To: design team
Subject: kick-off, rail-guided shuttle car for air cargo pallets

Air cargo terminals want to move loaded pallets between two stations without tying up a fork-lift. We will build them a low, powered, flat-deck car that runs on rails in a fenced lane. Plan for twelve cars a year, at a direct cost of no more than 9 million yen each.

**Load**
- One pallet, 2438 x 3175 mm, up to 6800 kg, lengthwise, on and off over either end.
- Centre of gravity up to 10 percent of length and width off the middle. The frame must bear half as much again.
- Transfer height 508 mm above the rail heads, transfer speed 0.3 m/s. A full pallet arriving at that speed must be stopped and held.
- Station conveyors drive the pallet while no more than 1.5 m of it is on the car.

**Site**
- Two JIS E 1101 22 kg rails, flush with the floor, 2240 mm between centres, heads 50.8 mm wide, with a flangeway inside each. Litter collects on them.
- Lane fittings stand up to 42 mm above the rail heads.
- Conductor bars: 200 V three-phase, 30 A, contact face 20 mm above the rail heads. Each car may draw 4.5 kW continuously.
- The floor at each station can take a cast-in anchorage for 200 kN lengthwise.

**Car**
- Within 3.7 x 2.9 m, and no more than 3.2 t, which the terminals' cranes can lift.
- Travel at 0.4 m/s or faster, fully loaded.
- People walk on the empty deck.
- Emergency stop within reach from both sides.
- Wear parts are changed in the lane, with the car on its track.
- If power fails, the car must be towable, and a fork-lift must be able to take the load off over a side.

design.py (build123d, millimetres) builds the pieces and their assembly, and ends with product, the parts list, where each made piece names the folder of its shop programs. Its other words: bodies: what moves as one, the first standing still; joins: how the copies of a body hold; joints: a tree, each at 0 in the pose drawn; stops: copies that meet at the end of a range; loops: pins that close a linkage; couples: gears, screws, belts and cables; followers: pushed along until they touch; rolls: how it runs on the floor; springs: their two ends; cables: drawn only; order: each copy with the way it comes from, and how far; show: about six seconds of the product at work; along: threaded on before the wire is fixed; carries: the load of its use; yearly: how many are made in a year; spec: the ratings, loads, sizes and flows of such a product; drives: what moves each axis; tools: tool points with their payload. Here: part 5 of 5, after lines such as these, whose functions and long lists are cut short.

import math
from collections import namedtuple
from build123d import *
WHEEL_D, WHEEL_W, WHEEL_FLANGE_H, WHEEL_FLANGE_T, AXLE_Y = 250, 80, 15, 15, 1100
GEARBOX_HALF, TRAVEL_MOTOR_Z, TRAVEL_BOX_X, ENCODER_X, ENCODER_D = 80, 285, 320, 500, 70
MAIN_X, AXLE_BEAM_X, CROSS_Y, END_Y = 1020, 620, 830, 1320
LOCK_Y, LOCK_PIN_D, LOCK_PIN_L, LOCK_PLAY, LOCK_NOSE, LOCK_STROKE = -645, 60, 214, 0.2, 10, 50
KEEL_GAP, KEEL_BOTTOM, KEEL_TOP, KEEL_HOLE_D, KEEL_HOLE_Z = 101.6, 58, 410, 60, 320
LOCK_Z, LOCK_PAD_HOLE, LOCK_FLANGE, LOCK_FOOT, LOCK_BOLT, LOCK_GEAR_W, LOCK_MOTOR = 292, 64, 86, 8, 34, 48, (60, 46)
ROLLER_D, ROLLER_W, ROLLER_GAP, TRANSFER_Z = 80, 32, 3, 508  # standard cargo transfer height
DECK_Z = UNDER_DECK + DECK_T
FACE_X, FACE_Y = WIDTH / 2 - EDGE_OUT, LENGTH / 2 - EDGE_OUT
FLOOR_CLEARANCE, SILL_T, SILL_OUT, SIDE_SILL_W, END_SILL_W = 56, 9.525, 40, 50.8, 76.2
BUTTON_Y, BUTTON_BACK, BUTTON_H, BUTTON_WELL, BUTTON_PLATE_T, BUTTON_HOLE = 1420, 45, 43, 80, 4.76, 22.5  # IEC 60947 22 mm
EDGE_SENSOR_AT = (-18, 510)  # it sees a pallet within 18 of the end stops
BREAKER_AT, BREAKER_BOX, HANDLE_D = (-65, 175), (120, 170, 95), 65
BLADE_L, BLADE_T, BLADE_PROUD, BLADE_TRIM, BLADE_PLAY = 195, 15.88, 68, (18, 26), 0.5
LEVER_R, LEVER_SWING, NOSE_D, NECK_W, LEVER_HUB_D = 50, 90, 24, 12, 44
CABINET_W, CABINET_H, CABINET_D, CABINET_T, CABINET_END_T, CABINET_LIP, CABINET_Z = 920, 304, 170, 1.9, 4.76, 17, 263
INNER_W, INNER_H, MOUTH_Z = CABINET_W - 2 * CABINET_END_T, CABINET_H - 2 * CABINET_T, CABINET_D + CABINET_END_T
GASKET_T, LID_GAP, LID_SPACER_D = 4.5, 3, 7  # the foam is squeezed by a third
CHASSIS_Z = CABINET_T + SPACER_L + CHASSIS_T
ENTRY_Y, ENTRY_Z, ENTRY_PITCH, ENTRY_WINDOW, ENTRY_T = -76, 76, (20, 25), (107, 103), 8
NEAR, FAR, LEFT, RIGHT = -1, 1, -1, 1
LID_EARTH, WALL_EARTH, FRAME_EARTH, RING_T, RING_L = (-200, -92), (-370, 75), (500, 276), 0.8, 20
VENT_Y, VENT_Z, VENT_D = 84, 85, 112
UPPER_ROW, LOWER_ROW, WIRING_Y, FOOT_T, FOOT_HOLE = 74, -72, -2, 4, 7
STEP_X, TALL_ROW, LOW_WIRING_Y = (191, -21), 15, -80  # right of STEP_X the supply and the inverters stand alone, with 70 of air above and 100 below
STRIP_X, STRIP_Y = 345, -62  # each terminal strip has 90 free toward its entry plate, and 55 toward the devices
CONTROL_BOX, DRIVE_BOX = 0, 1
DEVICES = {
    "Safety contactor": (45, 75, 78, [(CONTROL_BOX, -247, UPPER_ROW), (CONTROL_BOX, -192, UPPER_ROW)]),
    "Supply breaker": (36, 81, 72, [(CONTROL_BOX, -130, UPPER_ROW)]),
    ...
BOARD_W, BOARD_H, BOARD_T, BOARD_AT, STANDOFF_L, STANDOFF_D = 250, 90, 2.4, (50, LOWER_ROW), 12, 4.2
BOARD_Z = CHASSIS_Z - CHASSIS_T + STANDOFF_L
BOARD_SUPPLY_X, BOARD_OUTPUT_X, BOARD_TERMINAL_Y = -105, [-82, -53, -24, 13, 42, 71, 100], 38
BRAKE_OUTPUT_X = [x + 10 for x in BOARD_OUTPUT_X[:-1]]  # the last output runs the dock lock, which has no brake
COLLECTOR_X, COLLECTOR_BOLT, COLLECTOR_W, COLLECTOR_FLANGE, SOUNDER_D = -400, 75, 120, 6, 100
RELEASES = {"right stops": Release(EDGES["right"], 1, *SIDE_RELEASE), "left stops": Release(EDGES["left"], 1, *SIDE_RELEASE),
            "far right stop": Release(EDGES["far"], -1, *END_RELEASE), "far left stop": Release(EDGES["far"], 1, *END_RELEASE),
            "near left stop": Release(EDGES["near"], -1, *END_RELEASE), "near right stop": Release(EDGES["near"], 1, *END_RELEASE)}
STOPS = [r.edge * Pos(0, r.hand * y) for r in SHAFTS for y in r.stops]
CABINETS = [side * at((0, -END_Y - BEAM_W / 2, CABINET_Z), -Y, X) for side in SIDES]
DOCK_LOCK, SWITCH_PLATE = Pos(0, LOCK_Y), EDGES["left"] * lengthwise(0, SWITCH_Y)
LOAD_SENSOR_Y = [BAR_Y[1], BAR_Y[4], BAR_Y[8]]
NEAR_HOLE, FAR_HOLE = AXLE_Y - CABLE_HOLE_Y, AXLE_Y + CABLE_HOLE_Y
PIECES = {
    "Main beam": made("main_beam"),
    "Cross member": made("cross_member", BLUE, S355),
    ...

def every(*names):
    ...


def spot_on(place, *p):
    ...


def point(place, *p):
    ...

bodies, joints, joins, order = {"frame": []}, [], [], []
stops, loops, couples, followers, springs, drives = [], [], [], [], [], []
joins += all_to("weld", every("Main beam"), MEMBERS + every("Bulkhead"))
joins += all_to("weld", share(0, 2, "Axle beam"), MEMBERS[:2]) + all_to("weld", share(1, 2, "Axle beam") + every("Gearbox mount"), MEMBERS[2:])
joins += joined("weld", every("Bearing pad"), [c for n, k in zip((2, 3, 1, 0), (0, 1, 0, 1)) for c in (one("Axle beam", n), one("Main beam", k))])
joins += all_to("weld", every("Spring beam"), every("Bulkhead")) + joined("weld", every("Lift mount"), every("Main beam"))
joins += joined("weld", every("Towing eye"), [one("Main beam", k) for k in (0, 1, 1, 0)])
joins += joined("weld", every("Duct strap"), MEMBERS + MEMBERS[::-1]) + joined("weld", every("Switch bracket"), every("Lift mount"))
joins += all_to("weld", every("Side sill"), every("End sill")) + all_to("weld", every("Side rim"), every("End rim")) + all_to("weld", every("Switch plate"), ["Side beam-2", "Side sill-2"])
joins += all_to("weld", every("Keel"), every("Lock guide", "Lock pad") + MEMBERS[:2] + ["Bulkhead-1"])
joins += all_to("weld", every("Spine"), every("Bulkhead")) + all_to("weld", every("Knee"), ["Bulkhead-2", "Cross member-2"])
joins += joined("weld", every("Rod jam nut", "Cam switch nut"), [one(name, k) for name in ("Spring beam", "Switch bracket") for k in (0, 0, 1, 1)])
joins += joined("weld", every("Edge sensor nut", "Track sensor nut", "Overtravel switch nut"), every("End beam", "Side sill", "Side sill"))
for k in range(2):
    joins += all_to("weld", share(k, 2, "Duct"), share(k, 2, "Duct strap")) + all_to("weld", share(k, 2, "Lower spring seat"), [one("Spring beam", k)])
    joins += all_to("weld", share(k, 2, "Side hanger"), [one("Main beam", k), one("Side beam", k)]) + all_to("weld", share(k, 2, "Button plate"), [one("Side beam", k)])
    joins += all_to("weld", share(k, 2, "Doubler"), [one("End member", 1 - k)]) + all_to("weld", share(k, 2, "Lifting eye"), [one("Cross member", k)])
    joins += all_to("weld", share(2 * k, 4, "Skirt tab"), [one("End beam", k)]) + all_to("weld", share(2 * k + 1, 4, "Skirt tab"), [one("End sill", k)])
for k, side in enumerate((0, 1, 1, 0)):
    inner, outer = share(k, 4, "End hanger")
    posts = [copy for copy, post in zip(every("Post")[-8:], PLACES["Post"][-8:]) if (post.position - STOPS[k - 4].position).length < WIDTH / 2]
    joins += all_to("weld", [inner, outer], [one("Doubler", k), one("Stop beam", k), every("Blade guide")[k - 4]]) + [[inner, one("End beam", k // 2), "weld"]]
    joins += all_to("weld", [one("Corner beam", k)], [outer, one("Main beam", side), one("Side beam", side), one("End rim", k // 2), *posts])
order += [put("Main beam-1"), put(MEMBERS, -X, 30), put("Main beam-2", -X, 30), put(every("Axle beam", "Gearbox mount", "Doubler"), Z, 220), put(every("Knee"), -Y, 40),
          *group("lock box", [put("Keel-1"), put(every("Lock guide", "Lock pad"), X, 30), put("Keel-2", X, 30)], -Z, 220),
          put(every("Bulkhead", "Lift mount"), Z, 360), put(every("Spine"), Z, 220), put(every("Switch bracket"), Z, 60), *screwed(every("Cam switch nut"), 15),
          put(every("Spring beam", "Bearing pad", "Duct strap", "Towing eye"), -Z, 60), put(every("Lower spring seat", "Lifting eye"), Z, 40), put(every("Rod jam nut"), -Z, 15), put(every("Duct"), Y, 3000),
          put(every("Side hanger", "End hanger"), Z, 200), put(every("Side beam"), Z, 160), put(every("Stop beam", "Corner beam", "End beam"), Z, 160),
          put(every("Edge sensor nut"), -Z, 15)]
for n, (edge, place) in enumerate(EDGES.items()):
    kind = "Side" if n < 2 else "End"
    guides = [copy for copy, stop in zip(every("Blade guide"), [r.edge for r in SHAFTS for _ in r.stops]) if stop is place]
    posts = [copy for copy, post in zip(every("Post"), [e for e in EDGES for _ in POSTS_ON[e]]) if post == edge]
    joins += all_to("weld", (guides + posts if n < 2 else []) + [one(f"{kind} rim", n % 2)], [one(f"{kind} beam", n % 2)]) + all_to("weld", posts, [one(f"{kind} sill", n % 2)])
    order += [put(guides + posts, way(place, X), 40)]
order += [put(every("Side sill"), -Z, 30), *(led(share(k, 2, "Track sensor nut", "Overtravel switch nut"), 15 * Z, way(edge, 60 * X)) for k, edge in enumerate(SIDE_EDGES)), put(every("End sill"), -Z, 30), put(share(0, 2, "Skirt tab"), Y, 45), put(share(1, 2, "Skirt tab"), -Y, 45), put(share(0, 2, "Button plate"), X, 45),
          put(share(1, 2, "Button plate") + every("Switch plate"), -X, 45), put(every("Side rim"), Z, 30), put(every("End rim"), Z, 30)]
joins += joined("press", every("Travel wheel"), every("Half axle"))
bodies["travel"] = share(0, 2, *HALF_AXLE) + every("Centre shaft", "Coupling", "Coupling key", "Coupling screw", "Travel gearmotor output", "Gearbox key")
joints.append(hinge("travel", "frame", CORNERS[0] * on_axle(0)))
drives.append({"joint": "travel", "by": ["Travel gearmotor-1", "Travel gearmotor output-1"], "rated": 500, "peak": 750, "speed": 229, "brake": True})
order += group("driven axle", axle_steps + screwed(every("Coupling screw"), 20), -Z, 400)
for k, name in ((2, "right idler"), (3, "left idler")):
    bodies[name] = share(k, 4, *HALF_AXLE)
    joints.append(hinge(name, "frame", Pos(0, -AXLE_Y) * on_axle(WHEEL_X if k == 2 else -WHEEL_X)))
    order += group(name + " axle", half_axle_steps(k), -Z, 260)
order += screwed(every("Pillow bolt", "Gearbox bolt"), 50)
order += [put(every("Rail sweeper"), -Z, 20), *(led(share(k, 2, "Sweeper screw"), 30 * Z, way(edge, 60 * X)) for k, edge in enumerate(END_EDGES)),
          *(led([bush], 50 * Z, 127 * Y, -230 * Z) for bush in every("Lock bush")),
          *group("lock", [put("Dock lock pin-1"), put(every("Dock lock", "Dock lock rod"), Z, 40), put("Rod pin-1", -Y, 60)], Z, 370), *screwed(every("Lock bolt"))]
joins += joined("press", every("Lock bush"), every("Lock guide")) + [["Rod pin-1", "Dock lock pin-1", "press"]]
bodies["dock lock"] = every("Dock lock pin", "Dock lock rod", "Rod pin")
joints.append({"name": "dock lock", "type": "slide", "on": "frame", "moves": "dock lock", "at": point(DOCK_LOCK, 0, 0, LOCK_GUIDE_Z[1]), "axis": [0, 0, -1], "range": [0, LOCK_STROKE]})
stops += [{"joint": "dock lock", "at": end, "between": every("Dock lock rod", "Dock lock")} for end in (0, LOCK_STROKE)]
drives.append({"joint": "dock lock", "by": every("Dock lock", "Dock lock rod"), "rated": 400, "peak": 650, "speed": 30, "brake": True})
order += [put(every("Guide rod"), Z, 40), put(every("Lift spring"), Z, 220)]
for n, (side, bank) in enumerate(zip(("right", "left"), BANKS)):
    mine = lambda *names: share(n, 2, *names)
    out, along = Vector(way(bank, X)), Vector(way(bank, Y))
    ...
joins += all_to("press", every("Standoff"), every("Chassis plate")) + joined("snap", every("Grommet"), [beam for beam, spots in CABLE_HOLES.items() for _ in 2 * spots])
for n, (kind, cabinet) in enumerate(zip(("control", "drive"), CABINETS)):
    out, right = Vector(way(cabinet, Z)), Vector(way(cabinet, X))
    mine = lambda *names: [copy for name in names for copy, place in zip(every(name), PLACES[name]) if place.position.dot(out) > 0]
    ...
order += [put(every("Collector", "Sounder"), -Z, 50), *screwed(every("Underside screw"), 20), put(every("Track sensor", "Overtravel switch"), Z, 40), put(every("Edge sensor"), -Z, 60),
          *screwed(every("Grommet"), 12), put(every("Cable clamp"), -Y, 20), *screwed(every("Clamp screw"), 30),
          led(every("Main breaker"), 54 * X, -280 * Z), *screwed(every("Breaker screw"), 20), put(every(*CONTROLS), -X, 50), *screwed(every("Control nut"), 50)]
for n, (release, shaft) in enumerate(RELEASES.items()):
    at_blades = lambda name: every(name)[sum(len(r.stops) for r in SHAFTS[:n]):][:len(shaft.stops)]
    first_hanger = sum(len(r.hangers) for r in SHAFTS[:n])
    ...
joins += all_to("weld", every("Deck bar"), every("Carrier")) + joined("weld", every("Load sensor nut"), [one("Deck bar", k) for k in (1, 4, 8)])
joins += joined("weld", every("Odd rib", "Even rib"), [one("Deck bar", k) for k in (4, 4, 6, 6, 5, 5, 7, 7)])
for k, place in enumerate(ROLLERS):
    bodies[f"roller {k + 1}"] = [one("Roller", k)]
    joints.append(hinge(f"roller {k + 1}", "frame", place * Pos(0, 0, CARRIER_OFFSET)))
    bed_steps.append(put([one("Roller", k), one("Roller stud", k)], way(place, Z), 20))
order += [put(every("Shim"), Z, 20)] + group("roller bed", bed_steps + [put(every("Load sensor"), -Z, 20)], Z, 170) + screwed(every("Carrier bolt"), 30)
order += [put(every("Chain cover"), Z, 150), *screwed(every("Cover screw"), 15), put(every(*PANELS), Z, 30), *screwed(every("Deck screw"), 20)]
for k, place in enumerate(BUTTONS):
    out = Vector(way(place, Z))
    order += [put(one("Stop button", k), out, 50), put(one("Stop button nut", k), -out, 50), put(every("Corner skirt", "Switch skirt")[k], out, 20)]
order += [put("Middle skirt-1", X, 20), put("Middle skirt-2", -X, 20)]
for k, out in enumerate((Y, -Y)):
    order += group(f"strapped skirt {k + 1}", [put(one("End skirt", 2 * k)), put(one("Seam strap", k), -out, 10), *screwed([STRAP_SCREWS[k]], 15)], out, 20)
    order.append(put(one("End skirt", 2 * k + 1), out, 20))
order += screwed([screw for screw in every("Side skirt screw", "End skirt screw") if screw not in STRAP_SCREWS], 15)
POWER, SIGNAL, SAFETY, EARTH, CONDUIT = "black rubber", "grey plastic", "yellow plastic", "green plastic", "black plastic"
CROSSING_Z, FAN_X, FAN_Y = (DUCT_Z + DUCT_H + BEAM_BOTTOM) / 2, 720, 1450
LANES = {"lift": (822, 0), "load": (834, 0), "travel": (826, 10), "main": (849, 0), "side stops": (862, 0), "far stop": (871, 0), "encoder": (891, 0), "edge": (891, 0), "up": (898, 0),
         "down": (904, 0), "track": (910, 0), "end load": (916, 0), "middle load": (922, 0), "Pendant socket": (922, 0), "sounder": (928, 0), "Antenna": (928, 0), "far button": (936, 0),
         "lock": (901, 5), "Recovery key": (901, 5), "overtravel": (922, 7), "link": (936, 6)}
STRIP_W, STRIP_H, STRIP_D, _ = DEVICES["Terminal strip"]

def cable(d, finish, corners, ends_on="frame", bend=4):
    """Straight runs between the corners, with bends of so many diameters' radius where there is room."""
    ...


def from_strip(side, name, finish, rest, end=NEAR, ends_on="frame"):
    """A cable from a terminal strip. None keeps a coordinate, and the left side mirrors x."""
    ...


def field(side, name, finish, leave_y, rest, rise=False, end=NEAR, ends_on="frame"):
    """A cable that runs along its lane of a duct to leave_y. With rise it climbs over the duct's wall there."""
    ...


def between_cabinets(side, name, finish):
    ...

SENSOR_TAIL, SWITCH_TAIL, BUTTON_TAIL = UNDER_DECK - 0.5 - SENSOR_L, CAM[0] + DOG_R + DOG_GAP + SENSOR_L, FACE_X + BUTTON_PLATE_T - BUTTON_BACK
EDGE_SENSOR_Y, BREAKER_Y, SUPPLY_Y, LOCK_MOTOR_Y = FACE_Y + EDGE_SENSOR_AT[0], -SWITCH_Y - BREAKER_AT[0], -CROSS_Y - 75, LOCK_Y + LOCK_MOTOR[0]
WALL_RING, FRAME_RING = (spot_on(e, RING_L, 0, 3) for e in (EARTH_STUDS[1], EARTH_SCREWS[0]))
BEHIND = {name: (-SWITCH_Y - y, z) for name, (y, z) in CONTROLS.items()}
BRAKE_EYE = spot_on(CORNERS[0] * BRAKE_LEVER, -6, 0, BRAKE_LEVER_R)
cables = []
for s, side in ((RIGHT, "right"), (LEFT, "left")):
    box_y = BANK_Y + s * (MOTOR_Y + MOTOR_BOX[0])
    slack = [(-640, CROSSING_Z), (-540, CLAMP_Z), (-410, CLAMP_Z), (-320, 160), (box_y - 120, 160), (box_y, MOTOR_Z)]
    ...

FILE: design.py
cables += [
    cable(16, POWER, [(COLLECTOR_X - COLLECTOR_W / 2, SUPPLY_Y, CROSSING_Z - 2), (-1100, SUPPLY_Y, CROSSING_Z - 2), (-1190, SUPPLY_Y, 105), (-1190, BREAKER_Y - BREAKER_BOX[0] / 2, 105)]),
    field(LEFT, "main", POWER, BREAKER_Y, [(FACE_X - BREAKER_BOX[2], None, None)], True),
    between_cabinets(RIGHT, "main", POWER),
    between_cabinets(LEFT, "link", SIGNAL),
    *[field(LEFT, name, SIGNAL, y, [(1085, None, None), (1150, None, z), (BUTTON_TAIL, None, None)], True) for name, (y, z) in BEHIND.items() if name in LANES],
    field(RIGHT, "travel", POWER, NEAR_HOLE, [(None, None, TRAVEL_MOTOR_Z), (TRAVEL_BOX_X, None, None)], end=FAR),
    field(RIGHT, "encoder", SIGNAL, FAR_HOLE, [(None, None, TRAVEL_MOTOR_Z), (ENCODER_X, None, None), (None, AXLE_Y + ENCODER_D / 2, None)], end=FAR),
    field(RIGHT, "lock", POWER, -700, [(500, None, None), (200, LOCK_MOTOR_Y, KEEL_HOLE_Z), (LOCK_GEAR_W / 2, None, None)], True),
    field(RIGHT, "end load", SIGNAL, -NEAR_HOLE, [(None, None, TRAVEL_MOTOR_Z), (450, None, None), (250, LOAD_SENSOR_Y[0], KEEL_HOLE_Z), (0, None, None), (None, None, SENSOR_TAIL)]),
    field(LEFT, "end load", SIGNAL, NEAR_HOLE, [(None, None, TRAVEL_MOTOR_Z), (450, None, None), (250, LOAD_SENSOR_Y[2], SENSOR_TAIL - 22), (0, None, None), (None, None, SENSOR_TAIL)]),
    field(RIGHT, "middle load", SIGNAL, -740, [(88, None, None), (None, -420, None), (40, -340, None), (None, LOAD_SENSOR_Y[1], None), (None, None, SENSOR_TAIL - 25), (0, None, None),
                                               (None, None, SENSOR_TAIL)], True),
    from_strip(RIGHT, "edge", SIGNAL, [(None, -1525, None), (EDGE_SENSOR_AT[1], -EDGE_SENSOR_Y, 330), (None, None, SENSOR_TAIL)]),
    field(LEFT, "edge", SIGNAL, 1515, [(EDGE_SENSOR_AT[1], None, None), (None, EDGE_SENSOR_Y, 330), (None, None, SENSOR_TAIL)], True),
    field(RIGHT, "sounder", SIGNAL, CROSS_Y + 90, [(-COLLECTOR_X, None, None), (None, CROSS_Y + SOUNDER_D / 2, None)], True),
    *[from_strip(-end, "earth", EARTH, [(None, -end * FRAME_RING[1], None), (None, None, FRAME_RING[2])], end) for end in (NEAR, FAR)],
    *[from_strip(end, "earth", EARTH, [(None, -end * WALL_RING[1], WALL_RING[2]), (-WALL_RING[0], None, None)], end) for end in (NEAR, FAR)],
    # The travel brake's pull cable, and the lock's flexible drive
    cable(7, CONDUIT, [BRAKE_EYE, (330, *BRAKE_EYE[1:]), (150, 930, CROSSING_Z), (-1100, 930, CROSSING_Z), (-1100, 760, CROSSING_Z), (-1090, 660, BEHIND["Brake handle"][1]),
                       (-1090, *BEHIND["Brake handle"]), (-BUTTON_TAIL, *BEHIND["Brake handle"])], bend=14),
    cable(12, CONDUIT, [(-LOCK_GEAR_W / 2, LOCK_MOTOR_Y, KEEL_HOLE_Z), (-200, LOCK_MOTOR_Y, KEEL_HOLE_Z), (-700, BEHIND["Lock winder"][0], CROSSING_Z + 4), (-1070, BEHIND["Lock winder"][0], CROSSING_Z + 4),
                        (-1160, *BEHIND["Lock winder"]), (-BUTTON_TAIL, *BEHIND["Lock winder"])], bend=14),
]


def terminal(copy, dx=0):
    """A device's cabinet, and the corners from its terminal to the wiring way, which steps down at STEP_X."""
    name, _, k = copy.rpartition("-")
    if name == "Interface board":
        return CONTROL_BOX, [(BOARD_AT[0] + dx, BOARD_AT[1] + BOARD_TERMINAL_Y), (BOARD_AT[0] + dx, WIRING_Y)]
    w, h, _, spots = DEVICES[name]
    box, x, y = spots[int(k) - 1]
    level = WIRING_Y if x < STEP_X[box] else LOW_WIRING_Y
    return box, [(x - math.copysign(w / 2, x), level)] if name == "Terminal strip" else [(x + dx, y + math.copysign(h / 2, level - y)), (x + dx, level)]


def inside_cabinet(box, d, finish, corners):
    return cable(d, finish, [spot_on(CABINETS[box], *corner) for corner in corners])


LEFT_STRIP, RIGHT_STRIP, FAR_RIGHT_STRIP, FAR_LEFT_STRIP = ((copy,) for copy in every("Terminal strip"))
BOARD, PLC = "Interface board-1", "Controller-1"
BRANCHES = [(8, "Travel breaker-1", "Travel inverter-1", FAR_RIGHT_STRIP), (7, "Load breaker-1", "Load inverter-1", FAR_RIGHT_STRIP), (7, "Load breaker-2", "Load inverter-2", FAR_LEFT_STRIP),
            (6, "Lift breaker-1", "Lift starter-1", FAR_RIGHT_STRIP), (6, "Lift breaker-1", "Lift starter-2", FAR_LEFT_STRIP)]

WIRING = [
    (11, POWER, LEFT_STRIP, ("Safety contactor-1", 10)), (11, POWER, ("Safety contactor-1", -15), ("Safety contactor-2", 10)), (11, POWER, LEFT_STRIP, ("Supply breaker-1", -10)),
    (11, POWER, ("Safety contactor-2", -12), RIGHT_STRIP), *[(11, POWER, FAR_RIGHT_STRIP, (copy, 0)) for copy in every("Travel breaker", "Load breaker", "Lift breaker")],
    *[run for d, breaker, driver, strip in BRANCHES for run in ((d, POWER, (breaker, 18), (driver, 0)), (d, POWER, (driver, -7), strip), (4, SIGNAL, FAR_LEFT_STRIP, (driver, 7)))],
    (6, POWER, ("Supply breaker-1", 10), ("Power supply-1", 20)), (5, SIGNAL, ("Travel inverter-1", 40), FAR_RIGHT_STRIP),
    (7, SIGNAL, (PLC, -80), LEFT_STRIP), (7, SIGNAL, (PLC, -50), LEFT_STRIP), (5, SIGNAL, (PLC, 80), LEFT_STRIP), (7, SIGNAL, (PLC, 60), RIGHT_STRIP), (4, SIGNAL, (PLC, -65), ("Safety relay-1", 6)),
    (6, POWER, ("Power supply-1", 10), ("Safety contactor-1", 18)), (6, POWER, ("Safety contactor-1", 18), ("Safety contactor-2", 18)), (6, POWER, ("Power supply-1", 0), ("Control breaker-1", 4)),
    *[(4, SIGNAL, ("Control breaker-1", -4), load) for load in ((PLC, -72), ("Safety relay-1", 3), RIGHT_STRIP, LEFT_STRIP)],
    (4, SAFETY, ("Safety relay-1", 6), LEFT_STRIP), (4, SAFETY, ("Safety relay-1", 0), RIGHT_STRIP), *[(4, SAFETY, ("Safety relay-1", -8), (copy, 15)) for copy in every("Safety contactor")],
    (4, SIGNAL, (PLC, 70), ("Reset relay-1", 4)), (4, SAFETY, ("Reset relay-1", -4), ("Safety relay-1", -3)),
]
BOARD_WIRING = [(6, POWER, ("Safety contactor-2", 18), (BOARD, BOARD_SUPPLY_X)), *[(4, POWER, (BOARD, x), LEFT_STRIP if x < 0 else RIGHT_STRIP) for x in BOARD_OUTPUT_X + BRAKE_OUTPUT_X]]
TERMINAL_Z = BOARD_Z + BOARD_T + 4
for k, (d, finish, start, end) in enumerate(WIRING + BOARD_WIRING):
    depth, (box, first), (_, last) = TERMINAL_Z if k >= len(WIRING) else CHASSIS_Z + 22 + 7 * (k % 6), terminal(*start), terminal(*end)
    step = [(STEP_X[box], first[-1][1]), (STEP_X[box], last[-1][1])] if first[-1][1] != last[-1][1] else []
    cables.append(inside_cabinet(box, d, finish, [(x, y, depth) for x, y in first + step + last[::-1]]))

(_, INVERTER_H, _, ((_, INVERTER_X, _),)), (_, PLC_H, _, ((_, PLC_X, _),)) = DEVICES["Travel inverter"], DEVICES["Controller"]
PLC_CORNER, PLC_FOOT = PLC_X + 80, LOWER_ROW - PLC_H / 2
UNDER_ROW, OVER_ROW, RING_Z = -142, 128, MOUTH_Z + LID_GAP - 3
cables += [
    *[inside_cabinet(CONTROL_BOX, 4, SIGNAL, [(x, y, TERMINAL_Z) for x, y in ((PLC_CORNER, PLC_FOOT), (PLC_CORNER, UNDER_ROW), (input_x, UNDER_ROW), (input_x, BOARD_AT[1] - BOARD_TERMINAL_Y))])
      for input_x in (BOARD_AT[0] + x for x in BOARD_OUTPUT_X)],
    inside_cabinet(DRIVE_BOX, 5, POWER, [(x, y, TERMINAL_Z) for x, y in ((INVERTER_X - 40, TALL_ROW + INVERTER_H / 2), (INVERTER_X - 40, OVER_ROW), (STRIP_W / 2 - STRIP_X, OVER_ROW))]),
]
for box in (CONTROL_BOX, DRIVE_BOX):
    cables += [
        inside_cabinet(box, 4, SIGNAL, [(x, y, VENT_Z) for x, y in ((STRIP_X + 10, STRIP_Y + STRIP_H / 2), (STRIP_X + 10, VENT_Y), (CABINET_W / 2 + ENTRY_T, VENT_Y))]),
        # The lid's earth wire is 0.9 m long, so that the lid can be laid on the floor.
        inside_cabinet(box, 5, EARTH, [(-STRIP_X, LID_EARTH[1], CHASSIS_Z + STRIP_D), (-STRIP_X, LID_EARTH[1], 152), (-STRIP_X, -30, 152), (-20, -30, 152), (-20, -135, 152), (-290, -135, 152),
                                       (-290, LID_EARTH[1], RING_Z), (LID_EARTH[0] - RING_L, LID_EARTH[1], RING_Z)]),
    ]


def blades(angle, *edges):
    return {release: angle for release in RELEASES if release.split()[0] in edges}


PAYLOAD_KG, BLADE_LOAD = 6800, 75000
product = {
    "name": "Flat-deck air cargo shuttle car",
    "yearly": 12,
    "pieces": PIECES,
    "bodies": bodies,
    "joins": joins,
    "joints": joints,
    "stops": stops,
    "loops": loops,
    "couples": couples,
    "followers": followers,
    "springs": springs,
    "drives": drives,
    "rolls": {"along": [0, 1, 0], "wheels": [["travel", "Travel wheel-1", "Travel wheel-2"], ["right idler", "Travel wheel-3"], ["left idler", "Travel wheel-4"]], "driven_by": "travel"},
    "tools": [{"on": "Deck bar-5", "at": point(Location(), 0, 0, TRANSFER_Z), "payload_kg": PAYLOAD_KG}],
    "carries": [{"on": every("Roller"), "newtons": round(PAYLOAD_KG * 9.81, -2)}],
    "cables": cables,
    "order": order,
    "show": [
        {"move": {"travel": 240}, "seconds": 1},
        {"move": {"dock lock": LOCK_STROKE, **blades(LEVER_SWING, "near")}, "seconds": 0.6},
        {"move": {"right lift cam": 180, "left lift cam": 180}, "seconds": 0.6},
        {"move": {"right load drive": -720, "left load drive": 720}, "seconds": 1.4, "steady": True},
        {"move": {"dock lock": 0, **blades(0, "near")}, "seconds": 0.6},
        {"move": {"travel": 0}, "seconds": 1},
        {"move": {"dock lock": LOCK_STROKE, **blades(LEVER_SWING, "far", "right", "left")}, "seconds": 0.6},
        {"move": {"right lift cam": 0, "left lift cam": 0, "dock lock": 0, **blades(0, "far", "right", "left")}, "seconds": 0.6},
    ],
    "spec": {
        "size": [2 * (FACE_Y + SILL_OUT), 2 * (FACE_X + BUTTON_PLATE_T + BUTTON_H), WHEEL_FLANGE_H + DECK_Z + BLADE_PROUD],
        "grams": 2810000,
        "volts": 200,
        "watts": 4500,
        # A full pallet that meets the stops at the load drive's full 0.3 m/s: each end blade takes half, and the dock lock all of it
        "loads": [{"on": "Stop blade-7", "newtons": BLADE_LOAD, "way": [0, 1, 0], "at": point(STOPS[6], BLADE_PLAY, 0, TRANSFER_Z + 15)},
                  {"on": "Dock lock pin-1", "newtons": 2 * BLADE_LOAD, "way": [0, -1, 0], "at": point(DOCK_LOCK, 0, LOCK_PIN_D / 2, FLOOR_CLEARANCE + 2 * LOCK_NOSE)}],
    },
}
